We rent video-piloted model airplanes to clubs, flying schools and survey crews from depots across the country.
We need a new twin-motor foam airplane that stands up to renters who have never rigged one before.

1. Volume: 3,000 airplanes a year.
2. It carries 200 g of payload besides its battery. Ready to fly without payload, it weighs at most 1.6 kg.
3. With payload it bears 4 g pull-ups, and it answers fully to the controls at 25 m/s.
4. One person gets it into the air from an open field and brings it down on rough, wet grass. There is no runway and no launcher.
5. It runs on our packs: lithium-polymer, 11.1 V, 4,000 mAh, 140 x 45 x 25 mm, 300 g, with an XT60 plug. The motors are rated 400 W together.
6. It cruises for 20 minutes with payload.
7. Our 19 mm cube camera looks straight ahead with nothing in view. Our flight board, with M3 holes 30.5 mm square, fits inside.
8. Rigged, it hangs in racks 1.4 m wide. Taken apart, every piece fits a shelf bay of 1,000 x 400 x 300 mm.
9. A renter rigs it without tools, cannot leave a wing's wiring unconnected, and cannot close a cover back to front.
10. When a flat pack stops the motors, it can still be steered down.
11. Depot staff can change a wing, propeller, motor, speed controller or servo without cutting the airframe.
12. A 30 x 40 mm fleet label near the nose, readable from above, is peeled off and renewed between hires.
13. The maker is an established model-aircraft firm. It has machining, plastics and foam moulding, composites, printing, sheet and wood cutting, wire work and finishing in house or nearby, and the usual suppliers of castings, electronics, radio gear, hardware and batteries.

## Design

**What the throw and the pull-up ask**

1. *Mass.* I budget 1,245 g without payload. The foam that this maker moulds weighs 150 g/l, and with it my estimate rises to about 1,425 g. I therefore size for 1.625 kg with payload. At 4 g that is 1.625 x 9.81 x 4 = 64 N of lift, or 32 N a wing. Battery and payload press on the floor with 0.5 x 9.81 x 4 = 20 N.

2. *Wing area.* A span of 1,210 mm fits the rack and gives about 24.5 dm². At a lift coefficient of 1.1 it stalls at √(2 x 15.9 / (1.225 x 0.245 x 1.1)) = 9.8 m/s. That is a brisk throw, so thrust must help. I estimate 6.5 N a propeller, 0.8 of the weight in all.

**Keeping blades away from hand, camera and grass**

3. *Propellers ahead of the wing.* They turn at X 165, behind the camera and 131 mm ahead of the wing joiner, where the thrower holds the belly. Pushers behind the trailing edge would sweep past the thrower's arm on release.

4. *Belly landing.* Small wheels catch in rough grass, and their legs would need hard points in a foam shell. The belly gets glass-fibre tape, and a skid under the tail keeps the elevator horn off the ground up to 25° nose up. The price is propeller clearance: 117 - 95 = 22 mm with the airplane level.

**Wings that a stranger can fit**

5. *Two panels.* A one-piece wing is 1,210 mm long and misses the 1,000 mm shelf. Bolted panels need a tool or loose thumbscrews. Mine share a carbon tube, 10 x 8 x 600 mm, which enters each wing by 237 mm. It is glued into the starboard wing, because a wing would latch without a loose one, only to fold in the air above whoever stands below. With 32 N acting 268 mm out from the root, the tube sees 8.6 N m / 58 mm³ = 148 MPa, well within the 600 MPa or more of pultruded carbon. A 5 mm rod 88 mm further aft holds the incidence.

6. *Outboard of the tube* a 5 x 2 mm carbon strip takes over. At the tube's end it would see 2.7 N m / 8.3 mm³ = 325 MPa if it worked alone. The two overlap by 55 mm, with foam between them.

7. *Latch.* A grooved pin in the wing pushes a sprung stainless plate aside, and the plate then drops 0.9 mm deep into the groove. Its spring gives 0.48 N/mm x 4.5 mm = 2.2 N at rest and 3.1 N when released. The thumb tab is reached through the rear hatch.

8. *Wiring.* Each wing has one plug with two power poles and five signal pins, which mates as the wing goes home. Its socket floats 0.5 mm each way, because tube and rod set the wing's position.

**Getting the weight out of the foam**

9. *Shells.* Solid wings would weigh 0.11 m² x 17.5 mm x 150 g/l = 290 g each. I core fuselage, hatches, nacelles and wings to a 3.5 mm ribbed wall. The wing's cells open downward so that the core draws, and a 3 mm foam sheet closes them.

10. *Fuselage.* Two halves meet on the centre seam. They close round a plywood frame of floor, two formers and a tray, which spreads the load of battery and boards into the foam.

**Drive**

11. *Motors.* Two 2212 outrunners, 1,100 rpm/V and 200 W each, drive three-blade propellers of 190 mm diameter and 127 mm pitch directly. At 11.1 V each needs 0.095 N m at 10,700 rpm, against 0.10 N m rated. On a full pack it needs 0.12 N m, which is the motor's peak, and 14.3 A of its 18 A. Both torques are estimates; if a bench run shows more, the pitch must drop.

12. *Opposite hands.* The two torques cancel. The starboard stud and nut have left-hand threads, so that drag tightens both nuts.

13. *Mount.* A glass-filled nylon ring with a cross pilots the motor base and lets air through. Its four M2 screws clear the 28 mm bell by 0.15 mm, so mount and motor come off together from the front.

**Steering at 25 m/s**

14. *Torque.* A fully thrown aileron asks 383 Pa x 0.0122 m² x 0.041 m x 0.25 = 0.05 N m, and its hinge tape 0.004 more. The 9 g servos are rated 0.07 and stall at 0.2 N m.

15. *Hinges* are 0.05 mm tape. The thinnest foam wall the maker moulds is 3 mm, too stiff to serve as a hinge.

16. *Elevator rod.* It is 320 mm long. A stalled servo pushes with 0.2 / 0.013 = 15 N. A 1.6 mm steel wire buckles at about 6 N, and the 3 mm carbon tube at about 34 N. The short rods are 1.6 mm wire.

**Covers and current**

17. *Hatches.* One lies ahead of the joiner and one behind. Each has two magnet pairs of opposite polarity, about 16 N, against a suction of 383 Pa x 0.017 m² = 6.5 N. A key under the front end lands on the rear ledge if the hatch is reversed.

18. *Supply.* The power board feeds each wing through a 30 A fuse. It makes 5 V for the servos and, separately, 5 V for flight board and radio. Only the speed controllers cut off, at 3.3 V a cell.

19. *Balance.* The payload sits at X 293, close to the estimated balance point at X 291, so it hardly shifts the trim. A strap through two slots in the floor holds it there, as nothing else would; it takes a load up to 60 mm long and 45 mm wide. The satellite module lies ahead of the load, at X 250, because under it the module would take up 22 mm of the floor's length. The battery slides 30 mm aft for loads in the nose.

**Making, at 3,000 a year**

- Thirteen foam shapes are moulded, with 1.5° draft. Wing covers and spar caps are die cut from foam sheet.
- Twelve plywood shapes are laser cut, which needs no tooling.
- Propellers and motor mounts are moulded in PA6-GF30, latch housings in ABS, sliders in acetal.
- Latch pins and spinner nuts are turned. Lock plates and latch floors are laser cut. Latch springs are coiled and pushrods bent from stainless wire. The power board is a populated FR4 board.
- Bought: motors, servos, controllers, radio and video units, carbon, plugs, magnets, clevises, screws.

**Assembly and service**

- Glue tray, formers and floor into a frame. Fit servo and rudder to the fin.
- Lay frame, servo shelf, keel strip, fin and tailplane into the port half, and close it with the starboard half.
- Glue in the root plates with their latches and sockets, then the rear rod.
- Fit sleeve, strip, root rib, spar caps and firewall into each wing, then cover and nacelle pan, then speed controller, servo, aileron and motor. Last, glue the joiner into the starboard wing's sleeve.
- Before the wing cover and the starboard half close over them, route the wing leads to the root plugs and the rudder lead down the fin. All soldering is done on the bench.
- Boards, camera, radio units and elevator servo go in and out through the hatches. Wings, propellers, battery and hatches go on last, in that order. Speed controllers come out through the opening in the pan. Servos and controllers need peelable tape, and the aileron and throttle leads need plugs; neither is in the model yet.

**Check against the brief**

- Volume: 12 airplanes a working day; mould cycle times are to be worked out.
- Payload: met. A strap holds it to the floor. The strap's slots leave 70 of the floor's 76 mm; the narrowest section, at the window behind the load, sees 3.4 N x 21 mm / 13.3 mm³ = 5 MPa at 4 g, of plywood's 30 or so.
- Mass: met by estimate, about 1,425 of 1,600 g; to be weighed.
- 4 g: to be tested. The joiner holds by calculation; the 55 mm hand-over to the strip through foam is the doubtful place. Its shear must be worked out; if too high, the strip must start further inboard.
- Control at 25 m/s: met by calculation, 0.054 of 0.07 N m.
- Hand launch: to be tested; if 9.8 m/s is out of reach, the wing must grow.
- Wet grass: to be tested. The openings in belly and pans can take in water, and a blade touches at about 7° of roll, before the wing tip does. The openings need splash guards, and the propellers must fold or sit higher.
- Packs: met, 140 x 45 mm through a 187 x 64 mm hatch opening. Power: met as rated, 400 W; the motors draw 360 W at most.
- 20 minutes: to be tested. Using 80% of the pack leaves 107 W. At 15 m/s, with a glide ratio of 8 and 45% drive efficiency, I estimate 15.9 / 8 x 15 / 0.45 = 66 W, plus 12 W for servos and electronics.
- Camera: the body fits; the view is to be tested. The nose opening leaves about 90° clear across, and a wider lens would see its rim. The buyer has yet to name the lens; past 90° the opening must widen. Flight board: met, on M3 screws 30.5 mm apart.
- Rack: met, 1,210 of 1,400 mm. Shelf: met; the fuselage is 865 x 342 x 261 mm, and the starboard wing with its joiner is 605 + 300 = 905 mm long, 315 wide and 190 high.
- Rigging: no tools, wiring and covers are met: plugs mate as wings latch, and a reversed hatch stands on its key. The joiner comes with the starboard wing, so that a renter cannot leave it out.
- Steering on a flat pack: met; the motors stop at 3 x 3.3 = 9.9 V, and the 5 V supplies run on.
- Depot changes: met for wing, propeller, motor and, once it is taped and its throttle lead has a plug, speed controller (45 x 24 mm through a 50 x 27 mm opening); the spinner nut needs a 1.8 mm pin. Servos are to be tested, as the lead plugs of ailerons and rudder have little room; if they jam, their channels must widen.
- Label: the size is met, on a plywood plate with a clear field of 36 x 48 mm. Clean peeling from bare plywood is to be tested; if fibres lift, it needs varnish.

design.py (build123d, millimetres) builds the pieces and their assembly, and ends with product, the parts list, where each made piece names the folder of its shop programs. Part 1 of 3:

FILE: design.py
"""Twin-motor FPV foam airplane with plug-in wings. X runs aft from the nose, Y to starboard, Z up from the belly."""
import math
from bisect import bisect
from functools import cache
from itertools import accumulate

from build123d import *


DRAFT = 1.5  # on foam
PLY, THICK_PLY, TAPE, HINGE_FILM = 2, 3, 0.2, 0.05
SLOT_PLAY = 0.25  # laser-cut slots over what is glued into them
WALL = 3.5

# Fuselage skin: x, half width, belly, crown, fullness below, fullness above
HULL = [(0, 4, 69, 75, 2.6, 2.6), (0.4, 17, 58, 84, 2.8, 3), (1.5, 29, 47, 91, 3, 3.4), (4, 40, 36, 97, 3.3, 3.8), (9, 49, 27, 102, 3.6, 4.1),
        (17, 55, 20, 105, 3.8, 4.2), (31, 59, 13, 109, 4, 3.9), (58, 61, 6, 119, 4, 3.4), (96, 62, 1, 125, 4.2, 3.5), (160, 62, 0, 132, 4.4, 3.4),
        (215, 62, 0, 137, 4.4, 3), (258, 62, 0, 141, 4.4, 2.8), (290, 62, 0, 137, 4.4, 2.9), (320, 62, 0, 137, 4.4, 2.9), (400, 61, 1, 133, 4.3, 2.6),
        (470, 58, 4, 127, 4.1, 2.5), (525, 55, 7, 121, 4, 2.4), (560, 52, 9, 121, 3.8, 2.7), (590, 49, 11, 111, 3.6, 2.8), (640, 43, 16, 104, 3.4, 2.8),
        (700, 35, 24, 91, 3.2, 2.7), (750, 27, 32, 74, 3, 2.5), (788, 19, 38, 63, 2.8, 2.4), (806, 12, 43, 60, 2.4, 2.4), (812, 3, 49, 54, 2.2, 2.2)]
CAMERA_Z, CAMERA_X, CAMERA_SIZE = 55, 20, 19
EYE_WIDTH, EYE_HEIGHT = 26, 24
SCOOP_X, SCOOP_OPEN_X, SCOOP_END, SCOOP_Z, SCOOP_HEIGHT, SCOOP_FLOOR = 18, 50, 81, 57, 15, 51
# Hatches: front x, rear x, half width, seat height at both ends, half width of the opening below
FRONT_HATCH, REAR_HATCH = (44, 268, 37, 108, 130.5, 32), (322, 572, 33, 128, 103.5, 28)
HATCH_GAP, HATCH_CORNER, MAGNET_D, MAGNET_H = 0.3, 16, 6, 3
FRONT_LEDGE, REAR_LEDGE, HATCH_KEY = 15, 22, (5, 10, 5)  # the key drops behind the front ledge; end for end, it stands on the rear one
PULL_LENGTH, PULL_HEIGHT, PULL_TONGUE, PULL_RIM, PULLS = 30, 22, 10.5, 3, [(210, 131), (491, 115)]
NOSE_PLATE = [(0, 0), (3, 8), (12, 17), (27, 24), (45, 28), (63, 30.5)]
NOSE_PLATE_AT, NOSE_PLATE_SLOPE = (60, 0, 119), 5.5
# Inside each fuselage half
NOSE_SOLID, CAMERA_GRIP, TAIL_SOLID, FIN_DECK = 11, 7, 708, 635
FLOOR_RIBS = [(54, WALL), (115, 11.2), (186, WALL), (262, WALL), (329, WALL), (402, 11.2)]  # x, width
KEEL_RIBS = [(520, 5, 16), (612, WALL, 26)]  # x, width, top
FAIRING_ROOM = [(243, 108.5), (432, 108.5), (432, 110.5), (412, 115), (367, 123.4), (333, 127.2), (298, 128.4), (276, 127.4), (254, 123.5), (243, 119)]
ROOT_WINDOW = [(306, 109.5), (388, 109.5), (388, 117.5), (377, 121.3), (365.5, 122.5), (306, 122.5)]  # for wing socket, latch and rear rod
VENT_X, VENT_LENGTH, VENT_HALF = 476, 34, 12  # air outlet in the belly
PEGS, PEG_D, PEG_H = [(120.6, 7.5), (407.6, 7.8), (718, 46)], 4.2, 4
SKID, SKID_HALF = [(722, 32), (790, 24), (799, 26), (802, 46), (722, 42)], 6  # it lands before the elevator's horn, up to 25 deg nose up

# Wing: flat underside, raked tip
ROOT_Y, WING_Z = 63, 105
ROOT_LE, ROOT_TE, LE_SWEEP, TE_SWEEP = 230, 458, 3, -1.2
LE_HEIGHT, TE_THICK = 8, 3
WING_OVER = [(0.0125, 5.5), (0.05, 7.9), (0.1, 9.6), (0.2, 11.4), (0.3, 11.8), (0.45, 11.3), (0.6, 9.6), (0.8, 6)]  # chord fraction, % of chord
WING_UNDER = [(0.0125, 1.5), (0.03, 0.55), (0.05, 0.12), (0.07, 0)]
TIP_LE_Y, TIP_TE_Y = 575, 546
TIP = [(257.3, 583, 447.7, 553, 0.99), (258.2, 591, 444, 560, 0.94), (261, 599, 425, 568, 0.82), (267, 604, 397, 578, 0.64), (277, 605, 367, 587.5, 0.4),
       (292, 604, 338, 595.5, 0.06)]  # nose x y, tail x y, share of the thickness
AILERON_FROM, AILERON_TO, AILERON_CHORD, AILERON_ROD_Y, AILERON_THROW = 178, 475, 41, 333, 20
# Wing joint
JOINER_X, JOINER_Z, JOINER_D, JOINER_LENGTH, SLEEVE_D = 296, 118.5, 10, 600, 11
CAP_WIDTH, CAP_THICK, CAP_LENGTH, CAPS = 11.2, 5, 94, (65.5, 206)  # foam strips that close the sleeve's channel at both ends
REAR_ROD_X, REAR_ROD_Z, REAR_ROD_D, REAR_ROD_OUT = 384, 114, 5, 16
PLUG_X, PLUG_Z, PLUG_WIDTH, PLUG_HEIGHT, PLUG_DEPTH = 320, 117.5, 22, 8, 16
PLUG_FLOAT, PLUG_LEAD_IN, PLUG_NOSE, PLUG_SPIGOT, PLUG_FLANGE = 0.5, 0.8, (17, 5.6, 6), (27, 9), 15
LATCH_X, LATCH_Z, LATCH_TRAVEL, LATCH_PEGS, LATCH_EAR, LATCH_FLOOR = 354, 115.5, 2, (-16, 24.6), 1.8, 0.5
PIN_D, PIN_GROOVE_D, PIN_GROOVE, PIN_FLANGE_D, PIN_FLANGE, PIN_TAIL, PIN_LAND, PIN_CONE, PIN_TIP_D = 5, 3, 1.6, 8, 1.5, 5, 0.8, 3.5, 1.6
ROOT_PLATE = [(252, 106.5), (394, 106.5), (394, 119), (367, 123.4), (332, 127.2), (298, 128.3), (276, 127.3), (252, 122.3)]
COVER_THICK, COVER_LE, COVER_TE, COVER_TIP, COVER_LAND = 3, 16, 20, (580, 556), 3.6  # edges from the wing's own, and y of both corners at the tip
WING_RIBS = (118, 168.6, 218.2, 257, 297, 335, 383, 431, 478.8, 525)
WEB_X, BAY_HALF, BAY_END, ESC_RIBS, SERVO_PLAY = 286.6, 23, 283, (236, 266), 0.9
STRIP_HIGH, STRIP_THICK, STRIP_LENGTH = 5, 2, 280
WING_STRIP, TAIL_STRIP, KEEL_STRIP = (WEB_X - STRIP_THICK, 245), (785, 53.6), (518, 11, 6.4)

# Nacelle skin: x, half width, bottom, top, fullness
NACELLE = [(194, 21.5, 93, 139, 2.2), (196, 24, 89.5, 140.5, 2.5), (201, 26.5, 86, 141.5, 3), (212, 28, 83, 141, 3.4), (235, 28, 83, 139, 3.7),
           (270, 27.5, 87, 136.5, 4), (305, 26, 92, 133.5, 4), (335, 24, 97, 129.5, 4), (350, 21, 100, 124, 3.4)]
MOTOR_Y, MOTOR_Z = 195, 117
FIREWALL_X, FIREWALL_WIDTH, FIREWALL_HEIGHT = 202, 38, 34
MOUNT_D, MOUNT_LENGTH, MOUNT_DRAFT = 37, 11, 0.6
MOUNT_WALL, MOUNT_SEAT, MOUNT_FLOOR, MOUNT_ARM, MOUNT_SCREW_R, LEAD_GAP, LEAD_GAP_Z = 1.6, 6, 2.5, 7, 16.05, 11, 94.5
MOTOR_D, MOTOR_LENGTH, MOTOR_BASE_D, MOTOR_HOLES = 28, 27, 27, (16, 19)  # 2212 motor face: M3 pairs at 16 and 19
MOTOR_LEADS = (14, 2)  # they leave the base sideways, at this radius and height
ESC_X, ESC_SIZE, ESC_TOP = 230, (45, 24, 8), 116
PROP_PITCH, HUB_D, HUB_LENGTH, SHAFT_D, SHAFT_PITCH = 127, 14, 8, 5, 0.8
BLADE = [(4.2, 9.5, 3.4, 0), (10, 11.5, 3.1, 0), (18, 15, 2.8, 0.3), (30, 18.5, 2.4, 0.6), (45, 19.5, 2.1, 0.6), (60, 18.5, 1.8, 0.2), (75, 15.5, 1.5, -0.5),
         (87, 12, 1.3, -1.3), (93, 9, 1.2, -1.9), (95, 6.5, 1.1, -2.6)]  # radius, chord, thickness, sweep
BLADE_EDGE, BLADE_ANGLES = 0.7, {1: 6, -1: 14}
NUT_D, NUT_LENGTH, NUT_STRAIGHT, NUT_TIP, NUT_THREAD, NUT_CORE, NUT_DRILLED, NUT_HOLE_D, NUT_HOLE_Z = 9.5, 17, 6, 2.4, 7.8, 4.2, 9.5, 2, 12.6

# Tail
TAIL_Z, TAIL_HALF, TAIL_ROOT_LE, TAIL_TIP_LE, TAIL_TE, TAIL_THICK, TAIL_TIP_THICK = 58, 171, 712, 751, 857, 9.6, 9
FIN_TOP, FIN_TOP_TE, FIN_LEAN, FIN_SWEEP, FIN_TIP_THICK = 261, 865, 19.4, 39.4, 11.6
FIN_ROOT = [(64, 622, 25), (84, 632, 23), (104, 647, 19.5), (118, 657, 17.5), (131, 665.5, 16.4), (144, 675, 16)]  # z, leading edge, thickness
FIN_FOOT, RUDDER_FOOT = [(615, 97), (770, 67.5)], 67
WEDGE, FIN_SLOPE, TAIL_SLOPE, FLAP_CHORD = 52, 0.08, 0.055, 38  # the straight flanks at the trailing edges
RUDDER_HORN_Z, RUDDER_SERVO_Y, RUDDER_THROW = 163, -3, 25
ELEVATOR_ROD_Y, ELEVATOR_SERVO_Z, ELEVATOR_THROW, EXIT_X = -27, 48, 20, 682
HINGE_GAP, HINGE_WIDTH, FIXED_BEVEL, FLAP_BEVEL, END_GAP = 1, 14, 8, 26, 1.5
HORN_HEIGHT, HORN_EYE_D, HORN_TONGUE, HORN_SINK, HORN_PLATE = 13, 1.7, (11, 21), 1.6, (8, 29, 20)
ARM, WIRE_D, WIRE_PITCH, WIRE_THREAD, Z_STEP, Z_TAIL, Z_RADIUS, SHORT_LINK, LONG_LINK = 13, 1.6, 0.35, 14, 6, 5, 2.4, 56, 320
TUBE_D, TUBE_FROM, STUB, JAM_NUT = 3, 24, 32, 1.3  # the elevator's rod is a carbon tube with a stud, a jam nut and a clevis at each end
CLEVIS_LENGTH, CLEVIS_FORK, CLEVIS_GRIP, CLEVIS_GAP, CLEVIS_LEG, CLEVIS_PIN = 19, 8, 8, 2.4, 1.3, 1.5  # it screws 3 either way, 0.18 a half turn
SERVO_FRONT, SERVO_BACK, SERVO_THICK, SERVO_BASE, SERVO_TOP, SERVO_LUG, SERVO_LUG_Z = -6, 17, 12.2, -28.5, -6, 4.7, (-12, -9.8)  # 9 g servo

# Plywood frame and equipment
FLOOR_FROM, FLOOR_TO, FLOOR_Z, FLOOR_HALF, FRAME_HALF, LEG_Y, TAB = 50, 416, 15, 38, 53.5, 32, 6
FLOOR_WINDOWS = [(60, 113, 28), (128, 186, 28), (192, 218, 56), (308, 325, 56), (337, 403, 56)]  # from, to, width
FORMERS, FORMER_KNEE, FORMER_TOP, ARCH_TOP, TRAY_Z, TRAY_HALF, TRAY_TAB_Y = (330, 409), 36, 81, 70, 75, 22, 16
SHELF_FROM, SHELF_TO, SHELF_HALF = 493, 519, 50
BOARD_X, BOARD_LENGTH, BOARD_WIDTH, BOARD_THICK, BOARD_CORNER, STACK_PITCH, SPACERS = 376, 96, 50, 1.6, 3, 30.5, (5, 8)
BATTERY_PADS, HEADER_X, HEADER_YS, LINK_X = [(-31.5, 4.4), (-31.5, -4.4)], 39, (-15, -9, -3, 3, 9, 15), 26
XT30_AT, XT30_PITCH, XT30_SIZE, XT30_DEPTHS = (-29, 19), 5, (10.2, 5.2), (10.5, 8)  # on the board, under the rear hatch; socket and plug
XT60_X, XT60_PITCH, XT60_SIZE, XT60_DEPTHS = 228, 7.2, (16, 8), (16, 12)  # in line, under the front hatch
BATTERY_X, BATTERY_SIZE, BATTERY_TRAVEL, PAD_X, PAD_SIZE = 32, (140, 45, 25), 30, 52, (120, 40, 1)
STRAPS, STRAP_WIDTH, STRAP_THICK = (72, 140), 20, 1.5
PAYLOAD_X = JOINER_X - 3  # close to the balance point; it has a strap of its own
FLOOR_TOP, SHELF_TOP = FLOOR_Z + PLY, ELEVATOR_SERVO_Z - SERVO_THICK / 2
BOARD_Z = TRAY_Z + PLY + SPACERS[0]
FLIGHT_Z = BOARD_Z + BOARD_THICK + SPACERS[1]
TRANSMITTER_AT, RECEIVER_AT, GPS_AT = (78, 34, FLOOR_TOP), (76, -33, FLOOR_TOP), (250, 0, FLOOR_TOP)

X, Y, Z = Vector(1, 0, 0), Vector(0, 1, 0), Vector(0, 0, 1)
SIDES = (1, -1)  # starboard, port
ON_BASE = (Align.CENTER, Align.CENTER, Align.MIN)
QUARTER_ROUND = [(1 - math.sin(math.radians(a)), math.cos(math.radians(a))) for a in (0, 14, 28, 42, 56, 70, 86)]


# ---------------------------------------------------------------- helpers

def tan(angle):
    return math.tan(math.radians(angle))


def rect(u0, u1, v0, v1):
    return [(u0, v0), (u1, v0), (u1, v1), (u0, v1)]


def square(pitch):
    return [(u * pitch / 2, v * pitch / 2) for u in SIDES for v in SIDES]


def drafted(plane, corners, depth, corner=0, floor=0, draft=DRAFT):
    """A prism on the plane that narrows along its normal, with rounded corners and floor."""
    if sum(a[0] * b[1] - a[1] * b[0] for a, b in zip(corners, [*corners[1:], corners[0]])) < 0:
        corners = corners[::-1]
    with BuildPart() as prism:
        with BuildSketch() as outline:
            Polygon(*corners, align=None)
            if corner:
                fillet(outline.vertices(), corner)
        extrude(amount=depth, taper=draft)
        if floor:
            fillet(prism.edges().group_by(Axis.Z)[-1], floor)
    return plane.location * prism.part


def seat(plane, corners, depth, draft=DRAFT):
    """A drafted pocket whose floor, at depth from the plane, has just these corners."""
    floor = [Vector(u, v, depth) for u, v in corners]
    turn = math.copysign(1, sum(a.cross(b).Z for a, b in zip(floor, floor[1:] + floor)))
    outward = [(b - a).normalized().cross(Z) * turn for a, b in zip(floor, floor[1:] + floor)]
    mouth = [p - Z * depth + (m + n) * (depth * tan(draft) / (1 + m.dot(n))) for p, m, n in zip(floor, outward[-1:] + outward, outward)]
    return plane.location * Solid.make_loft([Wire.make_polygon(mouth), Wire.make_polygon(floor)], ruled=True)


def cone(plane, d, depth, draft=DRAFT):
    """A drafted round pocket or peg that has the diameter d at its far end."""
    return Solid.make_cone(d / 2 + depth * tan(draft), d / 2, depth, plane)


def arch(centre, along, out, half, high, powers, lean):
    """Half of a full ellipse, from centre - along * half over out * high to centre + along * half; both ends lean in for draft."""
    lean, fine = min(lean * high, 0.5 * half), []
    for k in range(401):
        t, power = k * math.pi / 400, 2 / powers[k > 200]
        rise = math.sin(t) ** power if 0 < k < 400 else 0
        fine.append(centre - along * ((half - lean * rise) * math.copysign(abs(math.cos(t)) ** power, math.cos(t))) + out * (high * rise))
    run = [0, *accumulate((b - a).length for a, b in zip(fine, fine[1:]))]
    spots = [(bisect(run, s := run[-1] * k / 14) - 1, s) for k in range(1, 14)]
    points = [fine[0], *(fine[i] + (fine[i + 1] - fine[i]) * ((s - run[i]) / (run[i + 1] - run[i])) for i, s in spots), fine[-1]]
    ways = [(along * lean + out * (way * high)).normalized() * (run[-1] / 14) for way in SIDES]
    return Edge.make_spline(points, ways, parameters=list(range(15)), scale=False)


def graded(rows, count):
    """Rows on curves that pass through the given ones without overshoot, closer together towards both ends."""
    steps = [math.hypot(b[0] - a[0], max(abs(v - u) for u, v in zip(a[1:4], b[1:4]))) for a, b in zip(rows, rows[1:])]
    rates = [[(v - u) / h for u, v in zip(a, b)] for a, b, h in zip(rows, rows[1:], steps)]
    slopes = [rates[0], *([2 * p * q / (p + q) if p * q > 0 else 0 for p, q in zip(a, b)] for a, b in zip(rates, rates[1:])), rates[-1]]
    out = []
    for i in range(count):
        f = i / (count - 1)
        s, k = sum(steps) * (0.25 * f + 0.75 * (1 - math.cos(math.pi * f)) / 2), 0
        while k < len(steps) - 1 and s > steps[k]:
            s, k = s - steps[k], k + 1
        t, h = s / steps[k], steps[k]
        out.append([(1 + 2 * t) * (1 - t) ** 2 * a + t * (1 - t) ** 2 * h * p + t * t * (3 - 2 * t) * b + t * t * (t - 1) * h * q
                    for a, b, p, q in zip(rows[k], rows[k + 1], slopes[k], slopes[k + 1])])
    return out


def aerofoil(nose, tail, up, over, under, share=1.0, grow=0.0, least=1.0):
    """A section with a round nose, straight flanks aft and a blunt tail; over and under are (chord fraction, height), which share thins down to least."""
    edges, ends = [], []
    for way, offsets in ((1, over), (-1, under)):
        offsets = [(f, min(h, least) + (h - min(h, least)) * share + grow) for f, h in offsets]
        points = [nose + (tail - nose) * f + up * (way * h) for f, h in offsets]
        straight = offsets[-2][0]
        steps = [math.sqrt(f / straight) for f, h in offsets[:-1]]
        ways = [up * (way * offsets[0][1] / steps[0]), (points[-1] - points[-2]) * (2 * straight / (1 - straight))]
        edges += [Edge.make_spline([nose, *points[:-1]], ways, parameters=[0, *steps], scale=False), Edge.make_line(points[-2], points[-1])]
        ends.append(points[-1])
    return Wire([*edges, Edge.make_line(*ends)])


def skinned(*lofts):
    """One solid from lofts that share their end sections."""
    faces = [(face, face.center()) for loft in lofts for face in loft.faces()]
    return Solid(Shell([face for face, at in faces if sum((at - other).length < 0.01 for _, other in faces) == 1])).fix()


def mirrored(piece):
    with BuildPart() as other:
        add(piece)
        mirror(about=Plane.XZ, mode=Mode.REPLACE)
    return other.part


# ---------------------------------------------------------------- skins

def inset(rows, wall, start, end):
    """Rows of a skin (x, half width, bottom, top, fullness ...) moved inward by a wall, between two stations."""
    for before, (x, half, z0, z1, *fullness), after in zip(rows, rows[1:], rows[2:]):
        side, below, over = (wall * math.hypot(1, (after[k] - before[k]) / (after[0] - before[0])) for k in (1, 2, 3))
        size = half / 2 + (z1 - z0) / 4
        fuller = lambda n, t: 1 / (0.5 - math.log2((size * 2 ** (0.5 - 1 / n) - 1.04 * t) / (size - t)))
        if start < x < end:
            yield x, half - side, z0 + below, z1 - over, *(fuller(n, (side + t) / 2) for n, t in zip(fullness, (below, over)))


@cache
def hull(whole=True, wall=0):
    """The fuselage's skin, or its port half, which reaches 2 past the seam; with a wall, its lining."""
    rows = graded(HULL, 44)
    wires, past = [], 0 if whole else 2
    for x, half, z0, z1, below, above in inset(rows, wall, 3, TAIL_SOLID + 35) if wall else rows:
        centre, steep = Vector(x, past, (z0 + TAPE + z1) / 2), 1 + 2 * math.exp(-x / 8)
        arches = [arch(centre, Z, Y * side, (z1 - z0 - TAPE) / 2, half + past, (below, above), tan(DRAFT) * steep) for side in (SIDES if whole else [-1])]
        wires.append(Wire(arches if whole else [*arches, Edge.make_line(arches[0] @ 0, arches[0] @ 1)]))
    return Solid.make_loft(wires)


def chord_z(x):
    """Height of the wing's chord plane, where its mould parts."""
    return WING_Z + LE_HEIGHT + (TE_THICK / 2 - LE_HEIGHT) * (x - ROOT_LE) / (ROOT_TE - ROOT_LE)


def leading_x(y):
    return ROOT_LE + (y - ROOT_Y) * tan(LE_SWEEP)


def trailing_x(y):
    return ROOT_TE + (y - ROOT_Y) * tan(TE_SWEEP)


def wing_section(le, le_y, te, te_y, like=None, share=1.0, grow=0.0):
    front, back = like or (le, te)
    lift = lambda f: chord_z(front + f * (back - front)) - WING_Z
    percent = lambda f: lift(0) / 3.5 * (1 - min(f * 8, 1)) + (back - front) / 100 * min(f * 8, 1)
    over = [(f, h * percent(f) - lift(f)) for f, h in WING_OVER] + [(1, TE_THICK - lift(1))]
    under = [(f, lift(f) - h * percent(f)) for f, h in WING_UNDER] + [(1, lift(1))]
    return aerofoil(Vector(le, le_y, chord_z(le)), Vector(te, te_y, chord_z(te)), Z, over, under, share, grow)


@cache
def wing_skin():
    chord = leading_x(TIP_LE_Y), trailing_x(TIP_TE_Y)
    last = wing_section(chord[0], TIP_LE_Y, chord[1], TIP_TE_Y)
    tip = [wing_section(*row[:4], like=chord, share=row[4]) for row in graded([(chord[0], TIP_LE_Y, chord[1], TIP_TE_Y, 1), *TIP], 22)[1:]]
    return skinned(Solid.make_loft([wing_section(ROOT_LE, ROOT_Y, ROOT_TE, ROOT_Y), last], ruled=True), Solid.make_loft([last, *tip]))


def wing_lining():
    """All that lies a wall below the wing's upper surface."""
    def section(le_y, te_y):
        edges = wing_section(leading_x(le_y), le_y, trailing_x(te_y), te_y).edges().sort_by(Axis.Z)
        back, flank = edges[-1], edges.filter_by(GeomType.LINE)[-1]
        across = (flank % 0).cross(Z).normalized()
        under = lambda edge, t: min((edge @ t + (edge % t).cross(across) * (way * WALL) for way in SIDES), key=lambda p: p.Z)
        points = [under(back, k / 12) for k in range(1, 13)] + [under(flank, t) for t in (0.35, 0.7)]
        feet = [Vector(p.X, p.Y, WING_Z - 3) for p in (points[-1], points[0])]
        return Wire([Edge.make_spline(points), *Wire.make_polygon([points[-1], *feet, points[0]], close=False).edges()])

    return Solid.make_loft([section(ROOT_Y, ROOT_Y), section(COVER_TIP[0] + 10, COVER_TIP[1] + 4)], ruled=True)


@cache
def nacelle(wall=0):
    """On its own centre line, y = 0; with a wall, its lining."""
    rows = graded(NACELLE, 20)
    return Solid.make_loft([Wire([arch(Vector(x, 0, chord_z(x)), Y, Z * way, half, abs(z - chord_z(x)), (n, n), tan(DRAFT)) for way, z in ((1, z1), (-1, z0))])
                            for x, half, z0, z1, n in (inset(rows, wall, FIREWALL_X - 3, NACELLE[-1][0] - 4) if wall else rows)])


def tail_section(nose, tail, up, thick, slope, share=1.0, grow=0.0):
    wedge = 1 - WEDGE / (tail - nose).length
    offsets = [(wedge * f, thick / 2 * h) for f, h in ((0.025, 0.36), (0.1, 0.66), (0.25, 0.9), (0.52, 1))]
    offsets += [(wedge, TE_THICK / 2 + WEDGE * slope), (1, TE_THICK / 2)]
    return aerofoil(nose, tail, up, offsets, offsets, share, grow, TE_THICK / 2)


def tailplane_section(y, share=1.0, grow=0.0):
    out = abs(y) / TAIL_HALF
    thick = TAIL_THICK + (TAIL_TIP_THICK - TAIL_THICK) * out
    nose = TAIL_ROOT_LE + (TAIL_TIP_LE - TAIL_ROOT_LE) * out + 11 * (1 - share) - grow
    return tail_section(Vector(nose, y, TAIL_Z), Vector(TAIL_TE - 4 * (1 - share), y, TAIL_Z), Z, thick, TAIL_SLOPE, share, grow)


@cache
def tail_skin():
    tip = [tailplane_section(TAIL_HALF - 12 * inset, share) for inset, share in QUARTER_ROUND]
    half = skinned(Solid.make_loft([tailplane_section(0), tip[0]], ruled=True), Solid.make_loft(tip))
    return skinned(half, half.mirror(Plane.XZ))


def fin_trailing_x(z):
    return FIN_TOP_TE - (FIN_TOP - z) * tan(FIN_LEAN)


@cache
def fin_skin():
    section = lambda z, nose, thick, share=1.0: tail_section(Vector(nose, 0, z), Vector(fin_trailing_x(z) - 2 * (1 - share), 0, z), Y, thick, FIN_SLOPE, share)
    root, tip = [section(*row) for row in FIN_ROOT], []
    for inset, share in QUARTER_ROUND:
        z = FIN_TOP - 10 * inset
        tip.append(section(z, FIN_ROOT[-1][1] + (z - FIN_ROOT[-1][0]) * tan(FIN_SWEEP) + 9 * (1 - share), FIN_TIP_THICK, share))
    return skinned(Solid.make_loft(root), Solid.make_loft([root[-1], tip[0]], ruled=True), Solid.make_loft(tip))


def above(front, back):
    """All that lies above a line in the side view, drafted away from the centre plane."""
    corners = lambda y: [(x, y, z + abs(y) * tan(DRAFT)) for x, z in (front, back, (900, back[1]), (900, 300), (front[0], 300))]
    return Solid.make_loft([Wire.make_polygon(corners(y)) for y in (-20, 0, 20)], ruled=True)


# ---------------------------------------------------------------- control linkages

class Linkage:
    """A flap's four-bar. hinge: on the tape, in the rod's plane; shaft: the servo's and the hinge's direction; deep: from the tape into
    the foam; arm: where the horn points; level: the servo shaft's place along arm; thick: the flap at the hinge, if the horn is on its far side;
    crank: -1 if the servo arm points the other way; step: from the servo arm to the rod's plane, half a Z-bend."""

    def __init__(self, hinge, shaft, deep, arm, level, length, throw, thick=0, crank=1, step=Z_STEP / 2):
        self.hinge, self.shaft, self.deep, self.arm, self.length, self.throw, self.thick = hinge, shaft.normalized(), deep, arm, length, throw, thick
        self.crank, self.step = arm * crank, step
        self.aft = (X - self.shaft * X.dot(self.shaft)).normalized()
        slope = (thick - TE_THICK) / (2 * FLAP_CHORD * self.aft.X) if thick else 0
        self.tape = Plane(hinge, x_dir=self.aft + deep * slope, z_dir=self.aft * slope - deep)
        self.face = Plane(hinge + arm * thick, x_dir=self.aft - arm * slope, z_dir=arm + self.aft * slope)
        self.eye = self.face.origin + self.face.z_dir * HORN_HEIGHT
        rise = level + ARM * crank - self.eye.dot(arm)
        self.tip = self.eye + arm * rise - self.aft * math.sqrt(length ** 2 - rise ** 2)
        self.way = (self.eye - self.tip).normalized()
        self.servo = Plane(self.tip - self.crank * ARM - self.shaft * step, x_dir=self.aft, z_dir=self.shaft)

    def cutter(self, lean, start, end):
        """What lies behind the hinge between two places along it: the flap (lean > 0), or the gap that the flap stands in."""
        way = math.copysign(1, lean)
        corners = lambda d: [self.hinge + self.deep * d + self.aft * u + self.shaft * v
                             for u, v in rect(way * HINGE_GAP / 2 + d * tan(lean), 110, start + way * d * tan(DRAFT), end - way * d * tan(DRAFT))]
        return Solid.make_loft([Wire.make_polygon(corners(d)) for d in (-12, 45)], ruled=True)

    def horn_pocket(self):
        return seat(Plane(self.face.origin + self.face.z_dir, x_dir=self.face.x_dir, z_dir=-self.face.z_dir), rect(*HORN_TONGUE, -PLY / 2, PLY / 2), HORN_SINK + 1, 7)

    def servo_pocket(self):
        """For a servo that lies on its side, flush with the surface: case, lugs and room for the arm."""
        plane = Plane(self.servo.origin + self.arm * 10, x_dir=self.aft, z_dir=-self.arm)
        way, (lug0, lug1) = plane.y_dir.dot(self.shaft), SERVO_LUG_Z
        front = [(SERVO_FRONT, SERVO_BASE), (SERVO_FRONT, lug0), (SERVO_FRONT - SERVO_LUG, lug0), (SERVO_FRONT - SERVO_LUG, 4)]
        back = [(11, 4), (11, SERVO_TOP), (SERVO_BACK, SERVO_TOP), (SERVO_BACK, lug1), (SERVO_BACK + SERVO_LUG, lug1), (SERVO_BACK + SERVO_LUG, lug0),
                (SERVO_BACK, lug0), (SERVO_BACK, SERVO_BASE)]
        return seat(plane, [(u, v * way) for u, v in front + back], 10 + SERVO_THICK / 2)

    def servo_range(self):
        """How far the servo turns for the flap's full throw."""
        flat = lambda p: complex(p.dot(self.aft), p.dot(self.shaft.cross(self.aft)))
        turned = lambda p, about, angle: flat(about) + flat(p - about) * complex(math.cos(math.radians(angle)), math.sin(math.radians(angle)))
        miss = lambda servo, flap: abs(abs(turned(self.tip, self.servo.origin, servo) - turned(self.eye, self.hinge, flap)) - self.length)
        return sorted(min((k / 10 for k in range(-600, 601)), key=lambda servo: miss(servo, flap)) for flap in (-self.throw, self.throw))

    def lead_exit(self):
        return self.servo.from_local_coords((SERVO_FRONT, 0, SERVO_BASE + 3))


RUDDER_THICK, ELEVATOR_THICK = (TE_THICK + 2 * FLAP_CHORD * slope for slope in (FIN_SLOPE, TAIL_SLOPE))
AILERONS = [Linkage(Vector(trailing_x(AILERON_ROD_Y) - AILERON_CHORD, side * AILERON_ROD_Y, WING_Z), Vector(tan(TE_SWEEP), side, 0), Z, -Z,
                    -WING_Z - SERVO_THICK / 2, SHORT_LINK, AILERON_THROW) for side in SIDES]
RUDDER = Linkage(Vector(fin_trailing_x(RUDDER_HORN_Z) - FLAP_CHORD, RUDDER_THICK / 2, RUDDER_HORN_Z), Vector(tan(FIN_LEAN), 0, 1), -Y, -Y,
                 -RUDDER_SERVO_Y, SHORT_LINK, RUDDER_THROW, RUDDER_THICK)
ELEVATOR = Linkage(Vector(TAIL_TE - FLAP_CHORD, ELEVATOR_ROD_Y, TAIL_Z + ELEVATOR_THICK / 2), -Y, -Z, -Z,
                   -ELEVATOR_SERVO_Z, LONG_LINK, ELEVATOR_THROW, ELEVATOR_THICK, crank=-1, step=0)
LINKAGES = [*AILERONS, RUDDER, ELEVATOR]
AILERON_ENDS = (AILERON_FROM - AILERON_ROD_Y, AILERON_TO - AILERON_ROD_Y)
HINGE_LENGTHS = {"Aileron hinge": 290, "Rudder hinge": 170, "Elevator hinge": 312}


# ---------------------------------------------------------------- fuselage

SEAM = Plane.XZ.offset(-1)  # pockets of the port half start just past the seam


def seat_z(hatch, x):
    return hatch[3] + (hatch[4] - hatch[3]) * (x - hatch[0]) / (hatch[1] - hatch[0])


def magnet_spots(hatch):
    return [Vector(x, 0, seat_z(hatch, x)) for x in (hatch[0] + FRONT_LEDGE / 2, hatch[1] - FRONT_LEDGE / 2)]


def magnet_pockets(hatch):
    return [Solid.make_cylinder(MAGNET_D / 2 + 0.02, 2 * MAGNET_H, Plane(spot - Z * MAGNET_H)) for spot in magnet_spots(hatch)]


def keel_place():
    return Pos(KEEL_STRIP[0], 0, KEEL_STRIP[1]) * Rot(0, -KEEL_STRIP[2], 0)


def from_port(y):
    return Plane((0, -y, 0), x_dir=X, z_dir=Y)


def flipped(corners):
    return [(x, -z) for x, z in corners]


def side_prism(corners, y=-3):
    """A side outline that stands y to port of the seam, and grows outward with its draft."""
    return seat(from_port(ROOT_Y + 4), flipped(corners), ROOT_Y + 4 - y)


def root_seat():
    """The root plate's outline, open below."""
    return [(x, z - 3 * (k < 2)) for k, (x, z) in enumerate(ROOT_PLATE)]


@cache
def fuselage_outside(port):
    """What the cavity forms of a half, drawn to port: skin, wing root fairing, tail skid, air scoop, seat and window of the root plate, pushrod exit."""
    with BuildPart() as half:
        add(hull(False))
        add(Solid.make_loft([wing_section(ROOT_LE, -ROOT_Y, ROOT_TE, -ROOT_Y), wing_section(ROOT_LE - 6, -12, ROOT_TE + 8, -12, (ROOT_LE, ROOT_TE), grow=1.6)], ruled=True))
        add(drafted(SEAM, SKID, SKID_HALF + 1, 3, 2))
        add([side_prism(root_seat(), ROOT_Y - PLY), side_prism(ROOT_WINDOW, ROOT_Y - PLUG_DEPTH - 2)], mode=Mode.SUBTRACT)
        low, high = SCOOP_Z - SCOOP_HEIGHT / 2, SCOOP_Z + SCOOP_HEIGHT / 2
        add(drafted(from_port(66), flipped(rect(SCOOP_X, SCOOP_END, low - 0.3, high + 0.3)), 66 - SCOOP_FLOOR, 7, 3), mode=Mode.SUBTRACT)
        add(drafted(from_port(66), flipped(rect(SCOOP_OPEN_X, SCOOP_END - 1.2, low + 1, high - 1)), 22, 5), mode=Mode.SUBTRACT)
        if port:
            rod_z = lambda x: ELEVATOR.tip.Z + (x - ELEVATOR.tip.X) * ELEVATOR.way.Z / ELEVATOR.way.X
            slot = [(x, rod_z(x) + up) for x, up in ((EXIT_X, 3.9), (EXIT_X, -2.7), (790, -2.7), (790, 3.9))]
            add(drafted(from_port(42), flipped(slot), 42 + ELEVATOR_ROD_Y + 3, 2.5), mode=Mode.SUBTRACT)
    return half.part


@cache
def fin_blank():
    return (fin_skin() & above(*FIN_FOOT)).solid()


def fuselage_ribs():
    """The foam that stays inside the shell; each rib runs out to the wall, so that the core draws"""
    top, eye, scoop = 150, EYE_HEIGHT / 2 + WALL + 0.2, SCOOP_HEIGHT / 2 + WALL + 0.4
    foot = lambda x: FIN_FOOT[0][1] + 1.5 + (x - FIN_FOOT[0][0]) * (FIN_FOOT[1][1] - FIN_FOOT[0][1]) / (FIN_FOOT[1][0] - FIN_FOOT[0][0])
    yield side_prism(rect(-10, NOSE_SOLID, -5, top))
    yield side_prism(rect(0, CAMERA_X + CAMERA_GRIP, CAMERA_Z - eye, CAMERA_Z + eye))
    yield side_prism(rect(SCOOP_X - 6, SCOOP_END + WALL, SCOOP_Z - scoop, SCOOP_Z + scoop), SCOOP_FLOOR - WALL)
    for hatch in (FRONT_HATCH, REAR_HATCH):  # a ledge under the seat, thicker under the magnets
        front, back, deep, thin = hatch[0] - WALL - 1.1, hatch[1] + WALL + 1.1, MAGNET_H + WALL + 0.3, WALL - 0.7
        ledge = [(front, deep), (hatch[0] + FRONT_LEDGE, deep), (hatch[0] + FRONT_LEDGE, thin), (hatch[1] - REAR_LEDGE, thin), (hatch[1] - REAR_LEDGE, deep), (back, deep)]
        yield side_prism([(front, top), *((x, seat_z(hatch, x) - drop) for x, drop in ledge), (back, top)])
    yield side_prism([(570, top), (570, 110), (605, 100.5), (611, top)])  # under the dimple
    yield side_prism([(FIN_DECK, top), (FIN_DECK, foot(FIN_DECK)), (TAIL_SOLID + 5, foot(TAIL_SOLID + 5)), (TAIL_SOLID + 5, top)])
    yield side_prism(rect(TAIL_SOLID, TAIL_SOLID + 60, -5, top - 5))
    for x, width, high in [*((*rib, FLOOR_Z - 0.3) for rib in FLOOR_RIBS), *KEEL_RIBS]:
        yield side_prism(rect(x, x + width, -5, high))
    for x in FORMERS:
        yield side_prism(rect(x - WALL, x + PLY + WALL, FORMER_KNEE + 14, FORMER_TOP - 4), FRAME_HALF - 3)
    yield side_prism(rect(SHELF_FROM + 2, SHELF_TO - 2, SHELF_TOP - PLY - WALL, SHELF_TOP + WALL), SHELF_HALF - 3)


@cache
def cabin():
    with BuildPart() as room:
        add(hull(False, WALL))
        add(seat(SEAM, FAIRING_ROOM, ROOT_Y - PLY - WALL + 1))
        for rib in fuselage_ribs():
            add(rib, mode=Mode.SUBTRACT)
    return room.part


@cache
def fuselage_rooms(port):
    """What the core forms in a half, drawn to port."""
    rooms = [cabin()]
    pocket = lambda corners, depth: rooms.append(seat(SEAM, corners, depth + 1))
    for hatch in (FRONT_HATCH, REAR_HATCH):
        front, back, half, front_z, back_z, opening = hatch
        recess = seat(SEAM, [(front, front_z), (back, back_z), (back, 150), (front, 150)], half + 1)
        rooms.append(recess.fillet(HATCH_CORNER, recess.edges().filter_by(Axis.Z).sort_by(Axis.Y)[:2]))
        pocket(rect(front + FRONT_LEDGE, back - REAR_LEDGE, 90, 148), opening)
        rooms += magnet_pockets(hatch)
    # nose opening, camera seat, dimple behind the rear hatch, air outlet
    rooms.append(drafted(SEAM, rect(-12, CAMERA_X + 0.5, CAMERA_Z - EYE_HEIGHT / 2, CAMERA_Z + EYE_HEIGHT / 2), EYE_WIDTH / 2 + 1, 4.5, 3.5))
    pocket(rect(CAMERA_X - 2, CAMERA_X + CAMERA_SIZE, CAMERA_Z - CAMERA_SIZE / 2, CAMERA_Z + CAMERA_SIZE / 2), CAMERA_SIZE / 2)
    rooms.append(drafted(SEAM, [(578, 126), (579, 111.5), (600, 105.3), (606, 122)], 7, 4, 0, 12))
    rooms.append(drafted(SEAM, rect(VENT_X, VENT_X + VENT_LENGTH, -8, 20), VENT_HALF + 1))
    # grooves for the plywood and the keel strip, hole for the joiner
    pocket(rect(FLOOR_FROM, FLOOR_TO, FLOOR_Z, FLOOR_TOP + 1), FLOOR_HALF)
    for x in FORMERS:
        pocket(rect(x, x + PLY, FORMER_KNEE, FORMER_TOP), FRAME_HALF)
    pocket(rect(SHELF_FROM, SHELF_TO, SHELF_TOP - PLY, SHELF_TOP), SHELF_HALF)
    rooms.append(keel_place() * seat(SEAM, rect(0, STRIP_LENGTH, 0, STRIP_HIGH), STRIP_THICK / 2 + 1))
    rooms.append(cone(SEAM.shift_origin((JOINER_X, 1, JOINER_Z)), JOINER_D + 0.4, ROOT_Y - PLY + 1.5))
    # tail: fin socket, tailplane slot, room for the rudder
    rooms += [fin_blank(), Solid.make_loft([tailplane_section(0, grow=0.45).moved(Pos(0, 1, 0)), tailplane_section(-36, grow=-0.3)], ruled=True)]
    rooms.append(drafted(SEAM, [(750, TAIL_Z), (830, TAIL_Z), (830, 90), (761, 90)], 36))
    if port:
        rooms += [cone(SEAM.shift_origin((x, 1, z)), PEG_D - 0.6, PEG_H + 1.2, 5) for x, z in PEGS]
    return rooms


def pegs():
    return [cone(Plane((x, -1, z), z_dir=Y), PEG_D - 0.8, PEG_H + 1, 5) for x, z in PEGS]


def fuselage_half(port):
    with BuildPart() as half:
        add(fuselage_outside(port))
        split(bisect_by=Plane.XZ, keep=Keep.TOP)
        for room in fuselage_rooms(port):
            add(room, mode=Mode.SUBTRACT)
        if not port:
            add(pegs())
    return half.part


@cache
def make_port_fuselage():
    return fuselage_half(True)


@cache
def make_starboard_fuselage():
    return mirrored(fuselage_half(False))


def hatch_plug(hatch, rim=0):
    """The hatch's plan, standing on its seat and drafted upward; with a rim, the plan of its hollow."""
    front, back, half = hatch[:3]
    corners = lambda up: [(x, y, seat_z(hatch, x) + up) for gap in [HATCH_GAP + rim + up * tan(DRAFT)] for x, y in rect(front + gap, back - gap, gap - half, half - gap)]
    plug = Solid.make_loft([Wire.make_polygon(corners(up)) for up in (-rim, 24)], ruled=True)
    return plug.fillet(HATCH_CORNER - rim, plug.edges().sort_by(SortBy.LENGTH)[:4])


def nose_plate_place():
    return Pos(*NOSE_PLATE_AT) * Rot(0, -NOSE_PLATE_SLOPE, 0)


def nose_plate_outline(grow=0.0):
    with BuildSketch() as shield:
        with BuildLine():
            points = [(u - grow * (1 - u / 30), v + grow * min(v / 20, 1)) for u, v in NOSE_PLATE]
            edge = Spline(*[(u, -v) for u, v in points[:0:-1]], *points)
            Line(edge @ 0, edge @ 1)
        make_face()
    return shield.sketch.face()


def boss(x0, x1, y0, y1, bottom, high=32):
    """Foam that hangs from a shell's roof down to this plan."""
    return seat(Plane((0, 0, bottom + high), x_dir=X, z_dir=-Z), rect(x0, x1, -y1, -y0), high)


def hatch_body(hatch, pull, *backings):
    magnet, slit, key = MAGNET_D / 2 + WALL, PLY / 2 + WALL, hatch[0] + FRONT_LEDGE + 2 * HATCH_GAP
    long, wide, deep = HATCH_KEY
    with BuildPart() as hollow:
        add(hull(True, WALL))
        add(hatch_plug(hatch, WALL), mode=Mode.INTERSECT)
        for foam in (*backings, boss(pull[0] - WALL, pull[0] + PULL_LENGTH + WALL, -slit, slit, pull[1] - WALL),
                     *(boss(spot.X - magnet, max(spot.X + magnet, key + long + 1), -magnet, magnet, spot.Z - 6) for spot in magnet_spots(hatch))):
            add(foam, mode=Mode.SUBTRACT)
    with BuildPart() as lid:
        add(hull())
        add(hatch_plug(hatch), mode=Mode.INTERSECT)
        add(hollow.part, mode=Mode.SUBTRACT)
        add(boss(key, key + long, -wide / 2, wide / 2, seat_z(hatch, key) - deep, deep + 2))
        add(magnet_pockets(hatch), mode=Mode.SUBTRACT)
        add(seat(Plane((pull[0], 0, pull[1] + 14), x_dir=X, z_dir=-Z), rect(0, PULL_LENGTH, -PLY / 2, PLY / 2), 14), mode=Mode.SUBTRACT)
    return lid.part


@cache
def make_front_hatch():
    recess = Solid.make_loft([nose_plate_outline(0.2).outer_wire(), nose_plate_outline(1.4).outer_wire().moved(Pos(0, 0, 8))], ruled=True)
    dimple = Pos(168, 0, 130) * Rot(0, -6, 0)
    with BuildPart() as lid:
        add(hatch_body(FRONT_HATCH, PULLS[0], nose_plate_place() * boss(-20, NOSE_PLATE[-1][0] + WALL + 0.5, -40, 40, -WALL - 0.2), dimple * boss(-15, 15, -9, 9, -WALL)))
        add(nose_plate_place() * recess, mode=Mode.SUBTRACT)
        add(dimple * drafted(Plane((0, 0, 6), x_dir=X, z_dir=-Z), rect(-13, 13, -7, 7), 6, 6.5, 0, 25), mode=Mode.SUBTRACT)
    return lid.part


@cache
def make_rear_hatch():
    return hatch_body(REAR_HATCH, PULLS[1])


def make_nose_plate():
    with BuildPart() as plate:
        extrude(nose_plate_outline(), amount=PLY, dir=Z)
    return plate.part


def make_hatch_pull():
    with BuildPart() as pull:
        for nose, back, top, foot, mode in ((0, PULL_LENGTH, PULL_HEIGHT, 0, Mode.ADD),
                                            (2 * PULL_RIM, PULL_LENGTH - PULL_RIM, PULL_HEIGHT - PULL_RIM, PULL_TONGUE, Mode.SUBTRACT)):  # outline, window
            with BuildSketch():
                with BuildLine():
                    Polyline((nose, PULL_TONGUE + 1.5), (nose, foot), (back, foot), (back, top), (PULL_LENGTH - 6, top))
                    TangentArc((PULL_LENGTH - 6, top), (nose, PULL_TONGUE + 1.5), tangent=(-1, 0))
                make_face()
            extrude(amount=PLY, dir=Z, mode=mode)
    return pull.part


# ---------------------------------------------------------------- plywood frame

def make_floor():
    with BuildPart() as floor:
        with BuildSketch() as sheet:
            Polygon(*rect(FLOOR_FROM, FLOOR_TO, -FLOOR_HALF, FLOOR_HALF), align=None)
            fillet(sheet.vertices(), 4)
            with Locations([(x + PLY / 2, side * LEG_Y) for x in FORMERS for side in SIDES]):
                Rectangle(PLY + SLOT_PLAY, TAB + SLOT_PLAY, mode=Mode.SUBTRACT)
            with Locations([(x + BATTERY_TRAVEL / 2, side * (BATTERY_SIZE[1] / 2 + 1.3)) for x in STRAPS for side in SIDES]):
                SlotOverall(STRAP_WIDTH + BATTERY_TRAVEL + 2, 3, mode=Mode.SUBTRACT)
            with Locations([(PAYLOAD_X, side * (BATTERY_SIZE[1] / 2 + 1.3)) for side in SIDES]):
                SlotOverall(STRAP_WIDTH + 2, 3, mode=Mode.SUBTRACT)
            for x0, x1, width in FLOOR_WINDOWS:
                with Locations(((x0 + x1) / 2, 0)):
                    RectangleRounded(x1 - x0, width, 8, mode=Mode.SUBTRACT)
        extrude(amount=PLY)
    return floor.part


def former(prop):
    """Drawn across the fuselage: x to starboard, y up from the belly."""
    leg = [(FLOOR_HALF, FLOOR_TOP), (FRAME_HALF, FORMER_KNEE), (FRAME_HALF, FORMER_TOP)]
    arch_side = [(FRAME_HALF - 16, ARCH_TOP), (FRAME_HALF - 8, ARCH_TOP - 8), (FRAME_HALF - 8, FORMER_KNEE + 3), (LEG_Y - TAB / 2 - 2, FLOOR_TOP)]
    half = arch_side + leg
    with BuildPart() as frame:
        with BuildSketch():
            Polygon(*half, *[(-u, v) for u, v in half[::-1]], align=None)
            with Locations([(side * LEG_Y, FLOOR_TOP) for side in SIDES]):
                Rectangle(TAB, 2 * PLY)
            with Locations([(side * TRAY_TAB_Y, TRAY_Z + PLY / 2) for side in SIDES]):
                Rectangle(TAB + SLOT_PLAY, PLY + SLOT_PLAY, mode=Mode.SUBTRACT)
            if prop:  # under the power board, where its plugs are pushed in
                Polygon(*rect(-TRAY_HALF, TRAY_HALF, FORMER_TOP - 1, BOARD_Z), align=None)
        extrude(amount=PLY)
    return frame.part


def make_front_former():
    return former(prop=True)


def make_rear_former():
    return former(prop=False)


def make_tray():
    front, back = FORMERS[0] + PLY - BOARD_X, FORMERS[1] - BOARD_X
    with BuildPart() as tray:
        with BuildSketch():
            Polygon(*rect(front, back, -TRAY_HALF, TRAY_HALF), align=None)
            with Locations([(x, side * TRAY_TAB_Y) for x in (front, back) for side in SIDES]):
                Rectangle(2 * PLY, TAB)
            with Locations(square(STACK_PITCH)):
                Circle(2.1, mode=Mode.SUBTRACT)
            for x0, x1, width in ((front + 6, -22, 26), (-10, 10, 26)):  # lightening windows
                with Locations(((x0 + x1) / 2, 0)):
                    RectangleRounded(x1 - x0, width, 6, mode=Mode.SUBTRACT)
        extrude(amount=PLY)
    return tray.part


def make_servo_shelf():
    """Under the rear hatch; the elevator servo lies on it, arm up, so that a finger reaches its clevis."""
    with BuildPart() as shelf:
        with BuildSketch():
            Polygon(*rect(SHELF_FROM, SHELF_TO, -SHELF_HALF, SHELF_HALF), align=None)
            for y0, y1 in ((-44, -25), (6, 44)):  # lightening windows
                with Locations(((SHELF_FROM + SHELF_TO) / 2, (y0 + y1) / 2)):
                    RectangleRounded(12, y1 - y0, 4, mode=Mode.SUBTRACT)
        extrude(amount=PLY)
    return shelf.part


# ---------------------------------------------------------------- wing

UNDERSIDE = Plane.XY.offset(WING_Z - 1)


def motor_plane(side=1, x=FIREWALL_X):
    """Z forward along the thrust line, Y up."""
    return Plane((x, side * MOTOR_Y, MOTOR_Z), x_dir=-Y, z_dir=-X)


def mount_bore(side=1):
    return cone(Plane((FIREWALL_X - 12, side * MOTOR_Y, MOTOR_Z), z_dir=X), MOUNT_D + 0.3, 12.5)


def aileron_gap():
    return AILERONS[0].cutter(-FIXED_BEVEL, AILERON_ENDS[0] - END_GAP, AILERON_ENDS[1] + END_GAP)


@cache
def wing_outside():
    with BuildPart() as wing:
        add(nacelle().moved(Pos(0, MOTOR_Y, 0)))
        split(bisect_by=Plane.XY.offset(WING_Z), keep=Keep.TOP)
        add(wing_skin())
        add(aileron_gap(), mode=Mode.SUBTRACT)
    return wing.part


def cover_plan(inside=0.0, root=ROOT_Y, hinge=0.0):
    """The wing cover's outline, or one that lies inside it; hinge: how far it stays ahead of the aileron's hinge, if it is notched there."""
    front, back = (lambda y: (leading_x(y) + COVER_LE + inside, y)), (lambda y, ahead=COVER_TE + inside: (trailing_x(y) - ahead, y))
    inner, outer, ahead = AILERON_FROM - END_GAP - 1.5 * inside, AILERON_TO + END_GAP + inside, AILERON_CHORD + hinge
    notch = [back(inner), back(inner, ahead), back(outer, ahead), back(outer)] if hinge else []
    return [front(root), back(root), *notch, back(COVER_TIP[1] - inside), front(COVER_TIP[0] - inside - 0.5)]


def servo_bay(grow):
    """Round the aileron servo's pocket, in plan."""
    x, y, _ = AILERONS[0].servo.origin
    return x + SERVO_FRONT - SERVO_LUG - grow, x + SERVO_BACK + SERVO_LUG + grow, y + SERVO_BASE - grow, y + 4 + grow


def wing_cells():
    """Between the spar web and the ribs, open below"""
    rib = lambda *plan: boss(*plan, WING_Z - 1.5)
    sleeve, pin = JOINER_X + SLEEVE_D / 2 + WALL + 0.2, PIN_FLANGE_D / 2 + WALL + 0.2
    with BuildPart() as cells:
        add(wing_lining())
        add(drafted(UNDERSIDE, cover_plan(COVER_LAND, ROOT_Y + PLY + WALL, 6), 32), mode=Mode.INTERSECT)
        for foam in (rib(WEB_X, WEB_X + WALL, 0, 620), *(rib(220, 470, y, y + WALL - 0.2) for y in WING_RIBS), rib(*servo_bay(WALL + SERVO_PLAY)),
                     rib(WEB_X + 1, sleeve, 0, JOINER_LENGTH / 2 + WALL + 1), rib(LATCH_X - pin, LATCH_X + pin, 0, ROOT_Y + 12.2),
                     rib(220, WEB_X + 1, MOTOR_Y - BAY_HALF - 2, MOTOR_Y + BAY_HALF + 2)):
            add(foam, mode=Mode.SUBTRACT)
    return list(cells.solids())


def controller_bay():
    """The nacelle's hollow, with two ribs that carry the speed controller"""
    with BuildPart() as bay:
        add(nacelle(WALL))
        add(drafted(UNDERSIDE, rect(FIREWALL_X + THICK_PLY + WALL + 0.6, BAY_END, -BAY_HALF, BAY_HALF), 40), mode=Mode.INTERSECT)
        add([boss(x, x + WALL, -30, 30, ESC_TOP) for x in ESC_RIBS], mode=Mode.SUBTRACT)
    return Pos(0, MOTOR_Y, 0) * bay.part


def sleeve_channel():
    """Its round roof beds the sleeve from end to end"""
    r, deep, end = SLEEVE_D / 2 + 0.05, JOINER_Z - WING_Z + 1, JOINER_LENGTH / 2 + 0.5
    foot = r + deep * tan(DRAFT)
    with BuildPart() as channel:
        with BuildSketch(Plane((JOINER_X, end + 2, JOINER_Z), x_dir=X, z_dir=-Y)):
            with BuildLine():
                roof = CenterArc((0, 0), r, DRAFT, 180 - 2 * DRAFT)
                Polyline(roof @ 1, (-foot, -deep), (foot, -deep), roof @ 0)
            make_face()
        extrude(amount=end)
        add(seat(UNDERSIDE.offset(-1), rect(JOINER_X - 10, JOINER_X + 10, ROOT_Y - 2, end), deep + r + 2), mode=Mode.INTERSECT)
    return channel.part

@cache
def wing_rooms():
    """What opens downward: the cover's recess, cells, seats of spars, servo and firewall, notches for the leads"""
    pocket = lambda x0, x1, y0, y1, top: seat(UNDERSIDE, rect(x0, x1, y0, y1), top - WING_Z + 1)
    root, back, servo = ROOT_Y - 2, FIREWALL_X + THICK_PLY, AILERONS[0].lead_exit()
    return [seat(UNDERSIDE, cover_plan(-0.3, root), COVER_THICK + 1), *wing_cells(), controller_bay(), sleeve_channel(),
            pocket(WING_STRIP[0], WING_STRIP[0] + STRIP_THICK, WING_STRIP[1], WING_STRIP[1] + STRIP_LENGTH, WING_Z + COVER_THICK + STRIP_HIGH),
            pocket(PLUG_X - PLUG_SPIGOT[0] / 2 - 0.3, PLUG_X + PLUG_SPIGOT[0] / 2 + 0.3, root, ROOT_Y + 10, PLUG_Z + PLUG_FLANGE / 2 + 0.3),
            pocket(PLUG_X - 10, PLUG_X + 9, ROOT_Y + 30, MOTOR_Y - 10, PLUG_Z + 1.5),
            pocket(PLUG_X + 3, PLUG_X + 9, MOTOR_Y, servo.Y + 2, WING_Z + 8),
            pocket(PLUG_X + 4, servo.X + 2, servo.Y - 10, servo.Y + 2.5, WING_Z + 8.5),
            AILERONS[0].servo_pocket(),
            pocket(FIREWALL_X, back, MOTOR_Y - FIREWALL_WIDTH / 2, MOTOR_Y + FIREWALL_WIDTH / 2, MOTOR_Z + FIREWALL_HEIGHT / 2),
            pocket(back - 1, back + 6, MOTOR_Y - 15.5, MOTOR_Y + 15.5, MOTOR_Z + 15.5),
            pocket(BAY_END - 4, PLUG_X - 8, MOTOR_Y - 10, MOTOR_Y + 10, WING_Z + 8.5)]


@cache
def wing_root_rooms():
    """What the slide at the root forms: seats of root rib, latch pin and rear rod"""
    into = lambda x=0, z=0: Plane((x, ROOT_Y - 1, z), x_dir=X, z_dir=Y)
    return [seat(into(), flipped(root_seat()), PLY + 1), cone(into(LATCH_X, LATCH_Z), PIN_FLANGE_D + 0.1, 1 + PLY + PIN_FLANGE),
            cone(into(LATCH_X, LATCH_Z), PIN_D + 0.05, 1.3 + PLY + PIN_FLANGE + PIN_TAIL), cone(into(REAR_ROD_X, REAR_ROD_Z), REAR_ROD_D + 0.4, 8)]


@cache
def make_starboard_wing():
    with BuildPart() as wing:
        add(wing_outside())
        for room in (*wing_rooms(), *wing_root_rooms(), mount_bore()):
            add(room, mode=Mode.SUBTRACT)
    return wing.part


def make_port_wing():
    return mirrored(make_starboard_wing())


@cache
def make_starboard_aileron():
    with BuildPart() as flap:
        add(wing_skin())
        add(AILERONS[0].cutter(FLAP_BEVEL, *AILERON_ENDS), mode=Mode.INTERSECT)
        add(AILERONS[0].horn_pocket(), mode=Mode.SUBTRACT)
    return flap.part


def make_port_aileron():
    return mirrored(make_starboard_aileron())


@cache
def pan_outside():
    with BuildPart() as pan:
        add(nacelle())
        add(drafted(Plane((0, 0, WING_Z + 4), x_dir=X, z_dir=-Z), rect(NACELLE[0][0] + 0.05, NACELLE[-1][0] - 0.3, -40, 40), 32), mode=Mode.INTERSECT)
    return pan.part


def pan_rooms():
    """Hollow, firewall slot, way for the motor's leads, air inlet, and the opening that cools the speed controller and through which it is changed"""
    top, back = Plane((0, 0, WING_Z + 1), x_dir=X, z_dir=-Z), FIREWALL_X + THICK_PLY
    return [nacelle(WALL) & drafted(top, rect(back + WALL, NACELLE[-1][0] - 12, -35, 35), 28),
            seat(top, rect(FIREWALL_X, back, -FIREWALL_WIDTH / 2, FIREWALL_WIDTH / 2), WING_Z + 1 - MOTOR_Z + FIREWALL_HEIGHT / 2),
            seat(top, rect(NACELLE[0][0] - 5, back + 1, -LEAD_GAP / 2, LEAD_GAP / 2), WING_Z + 1 - LEAD_GAP_Z),
            seat(top, rect(back - 1, back + 6, -15.5, 15.5), WING_Z + 1 - LEAD_GAP_Z), drafted(top, rect(211, 222, -10, 10), 28, 4),
            drafted(top, rect(ESC_X - 3, ESC_X + ESC_SIZE[0] + 3, -ESC_SIZE[1] / 2 - 2, ESC_SIZE[1] / 2 + 2), 28, 3), mount_bore(0)]


@cache
def make_nacelle_pan():
    """The nacelle's lower part."""
    with BuildPart() as pan:
        add(pan_outside())
        split(bisect_by=Plane.XY.offset(WING_Z), keep=Keep.BOTTOM)
        for room in pan_rooms():
            add(room, mode=Mode.SUBTRACT)
    return pan.part


def cover_outline():
    """With a notch for the controller's bay."""
    bay = [(x or leading_x(y) + COVER_LE, y) for x, side in ((0, 1), (BAY_END, 1), (BAY_END, -1), (0, -1)) for y in [MOTOR_Y + side * BAY_HALF]]
    return cover_plan(hinge=HINGE_GAP / 2) + bay


def make_wing_cover():
    """The flat underside, which closes the wing's cells; turned over, it fits the port wing"""
    with BuildPart() as cover:
        with BuildSketch():
            Polygon(*cover_outline(), align=None)
            Polygon(*rect(*servo_bay(SERVO_PLAY)), align=None, mode=Mode.SUBTRACT)
        extrude(amount=COVER_THICK)
    return cover.part


def cap_outline():
    return rect(-CAP_WIDTH / 2, CAP_WIDTH / 2, 0, CAP_LENGTH)


def make_spar_cap():
    """Glued into the channel under the sleeve, which lift presses down on it"""
    with BuildPart() as cap:
        with BuildSketch():
            Polygon(*cap_outline(), align=None)
        extrude(amount=CAP_THICK)
    return cap.part


def root_sheet(bottom, spar_d, window, pegs=()):
    """Drawn in the side view, with holes for spar, rear rod and latch pin, and a window for the connector"""
    with BuildPart() as plate:
        with BuildSketch() as rib:
            Polygon(*[(x, max(z, bottom)) for x, z in ROOT_PLATE], align=None)
            fillet(rib.vertices().filter_by(lambda v: v.X in (ROOT_PLATE[0][0], ROOT_PLATE[1][0])), 1.5)
            for x, z, d in ((JOINER_X, JOINER_Z, spar_d + 0.2), (REAR_ROD_X, REAR_ROD_Z, REAR_ROD_D + 0.2), (LATCH_X, LATCH_Z, PIN_D + 0.2),
                            *((LATCH_X + u, LATCH_Z, 2.1) for u in pegs)):
                with Locations((x, z)):
                    Circle(d / 2, mode=Mode.SUBTRACT)
            with Locations((PLUG_X, PLUG_Z)):
                Rectangle(*window, mode=Mode.SUBTRACT)
            with Locations((ROOT_PLATE[0][0] + 20, 116.5)):
                SlotOverall(28, 9, mode=Mode.SUBTRACT)  # lightening window
        extrude(amount=PLY)
    return plate.part


def make_root_plate():
    """The fuselage's: it carries the latch, and the wing socket floats in it."""
    return root_sheet(WING_Z, JOINER_D, (PLUG_WIDTH + 2 * PLUG_FLOAT, PLUG_HEIGHT + 2 * PLUG_FLOAT), LATCH_PEGS)


def make_root_rib():
    """The wing's: it stands on the cover, and holds the sleeve all round."""
    return root_sheet(WING_Z + COVER_THICK, SLEEVE_D, [size + SLOT_PLAY for size in PLUG_SPIGOT])


# ---------------------------------------------------------------- wing latch
# Its origin is on the pin's axis, on the plastic floor that covers the back of the root plate; Z points into the cabin, and the thumb pushes along +X.

LATCH_WALL, LATCH_DEPTH, SLIDER_FROM, SLIDER_TO, SLIDER_HALF, SLIDER_PLAY, LOCK_THICK, THUMB = 1.4, 7.8, -12, 19, 4, 0.15, 1, (3.4, 6, 23)
SPRING_D, SPRING_WIRE, SPRING_FITTED, SPRING_FREE, SPRING_COILS, SPRING_Z = 5, 0.45, 12, 16.5, 8, 2.8
SPRING_SEAT = SLIDER_TO + LATCH_TRAVEL - SPRING_FITTED  # the spring lies in a channel of the slider, and bears on the housing's end
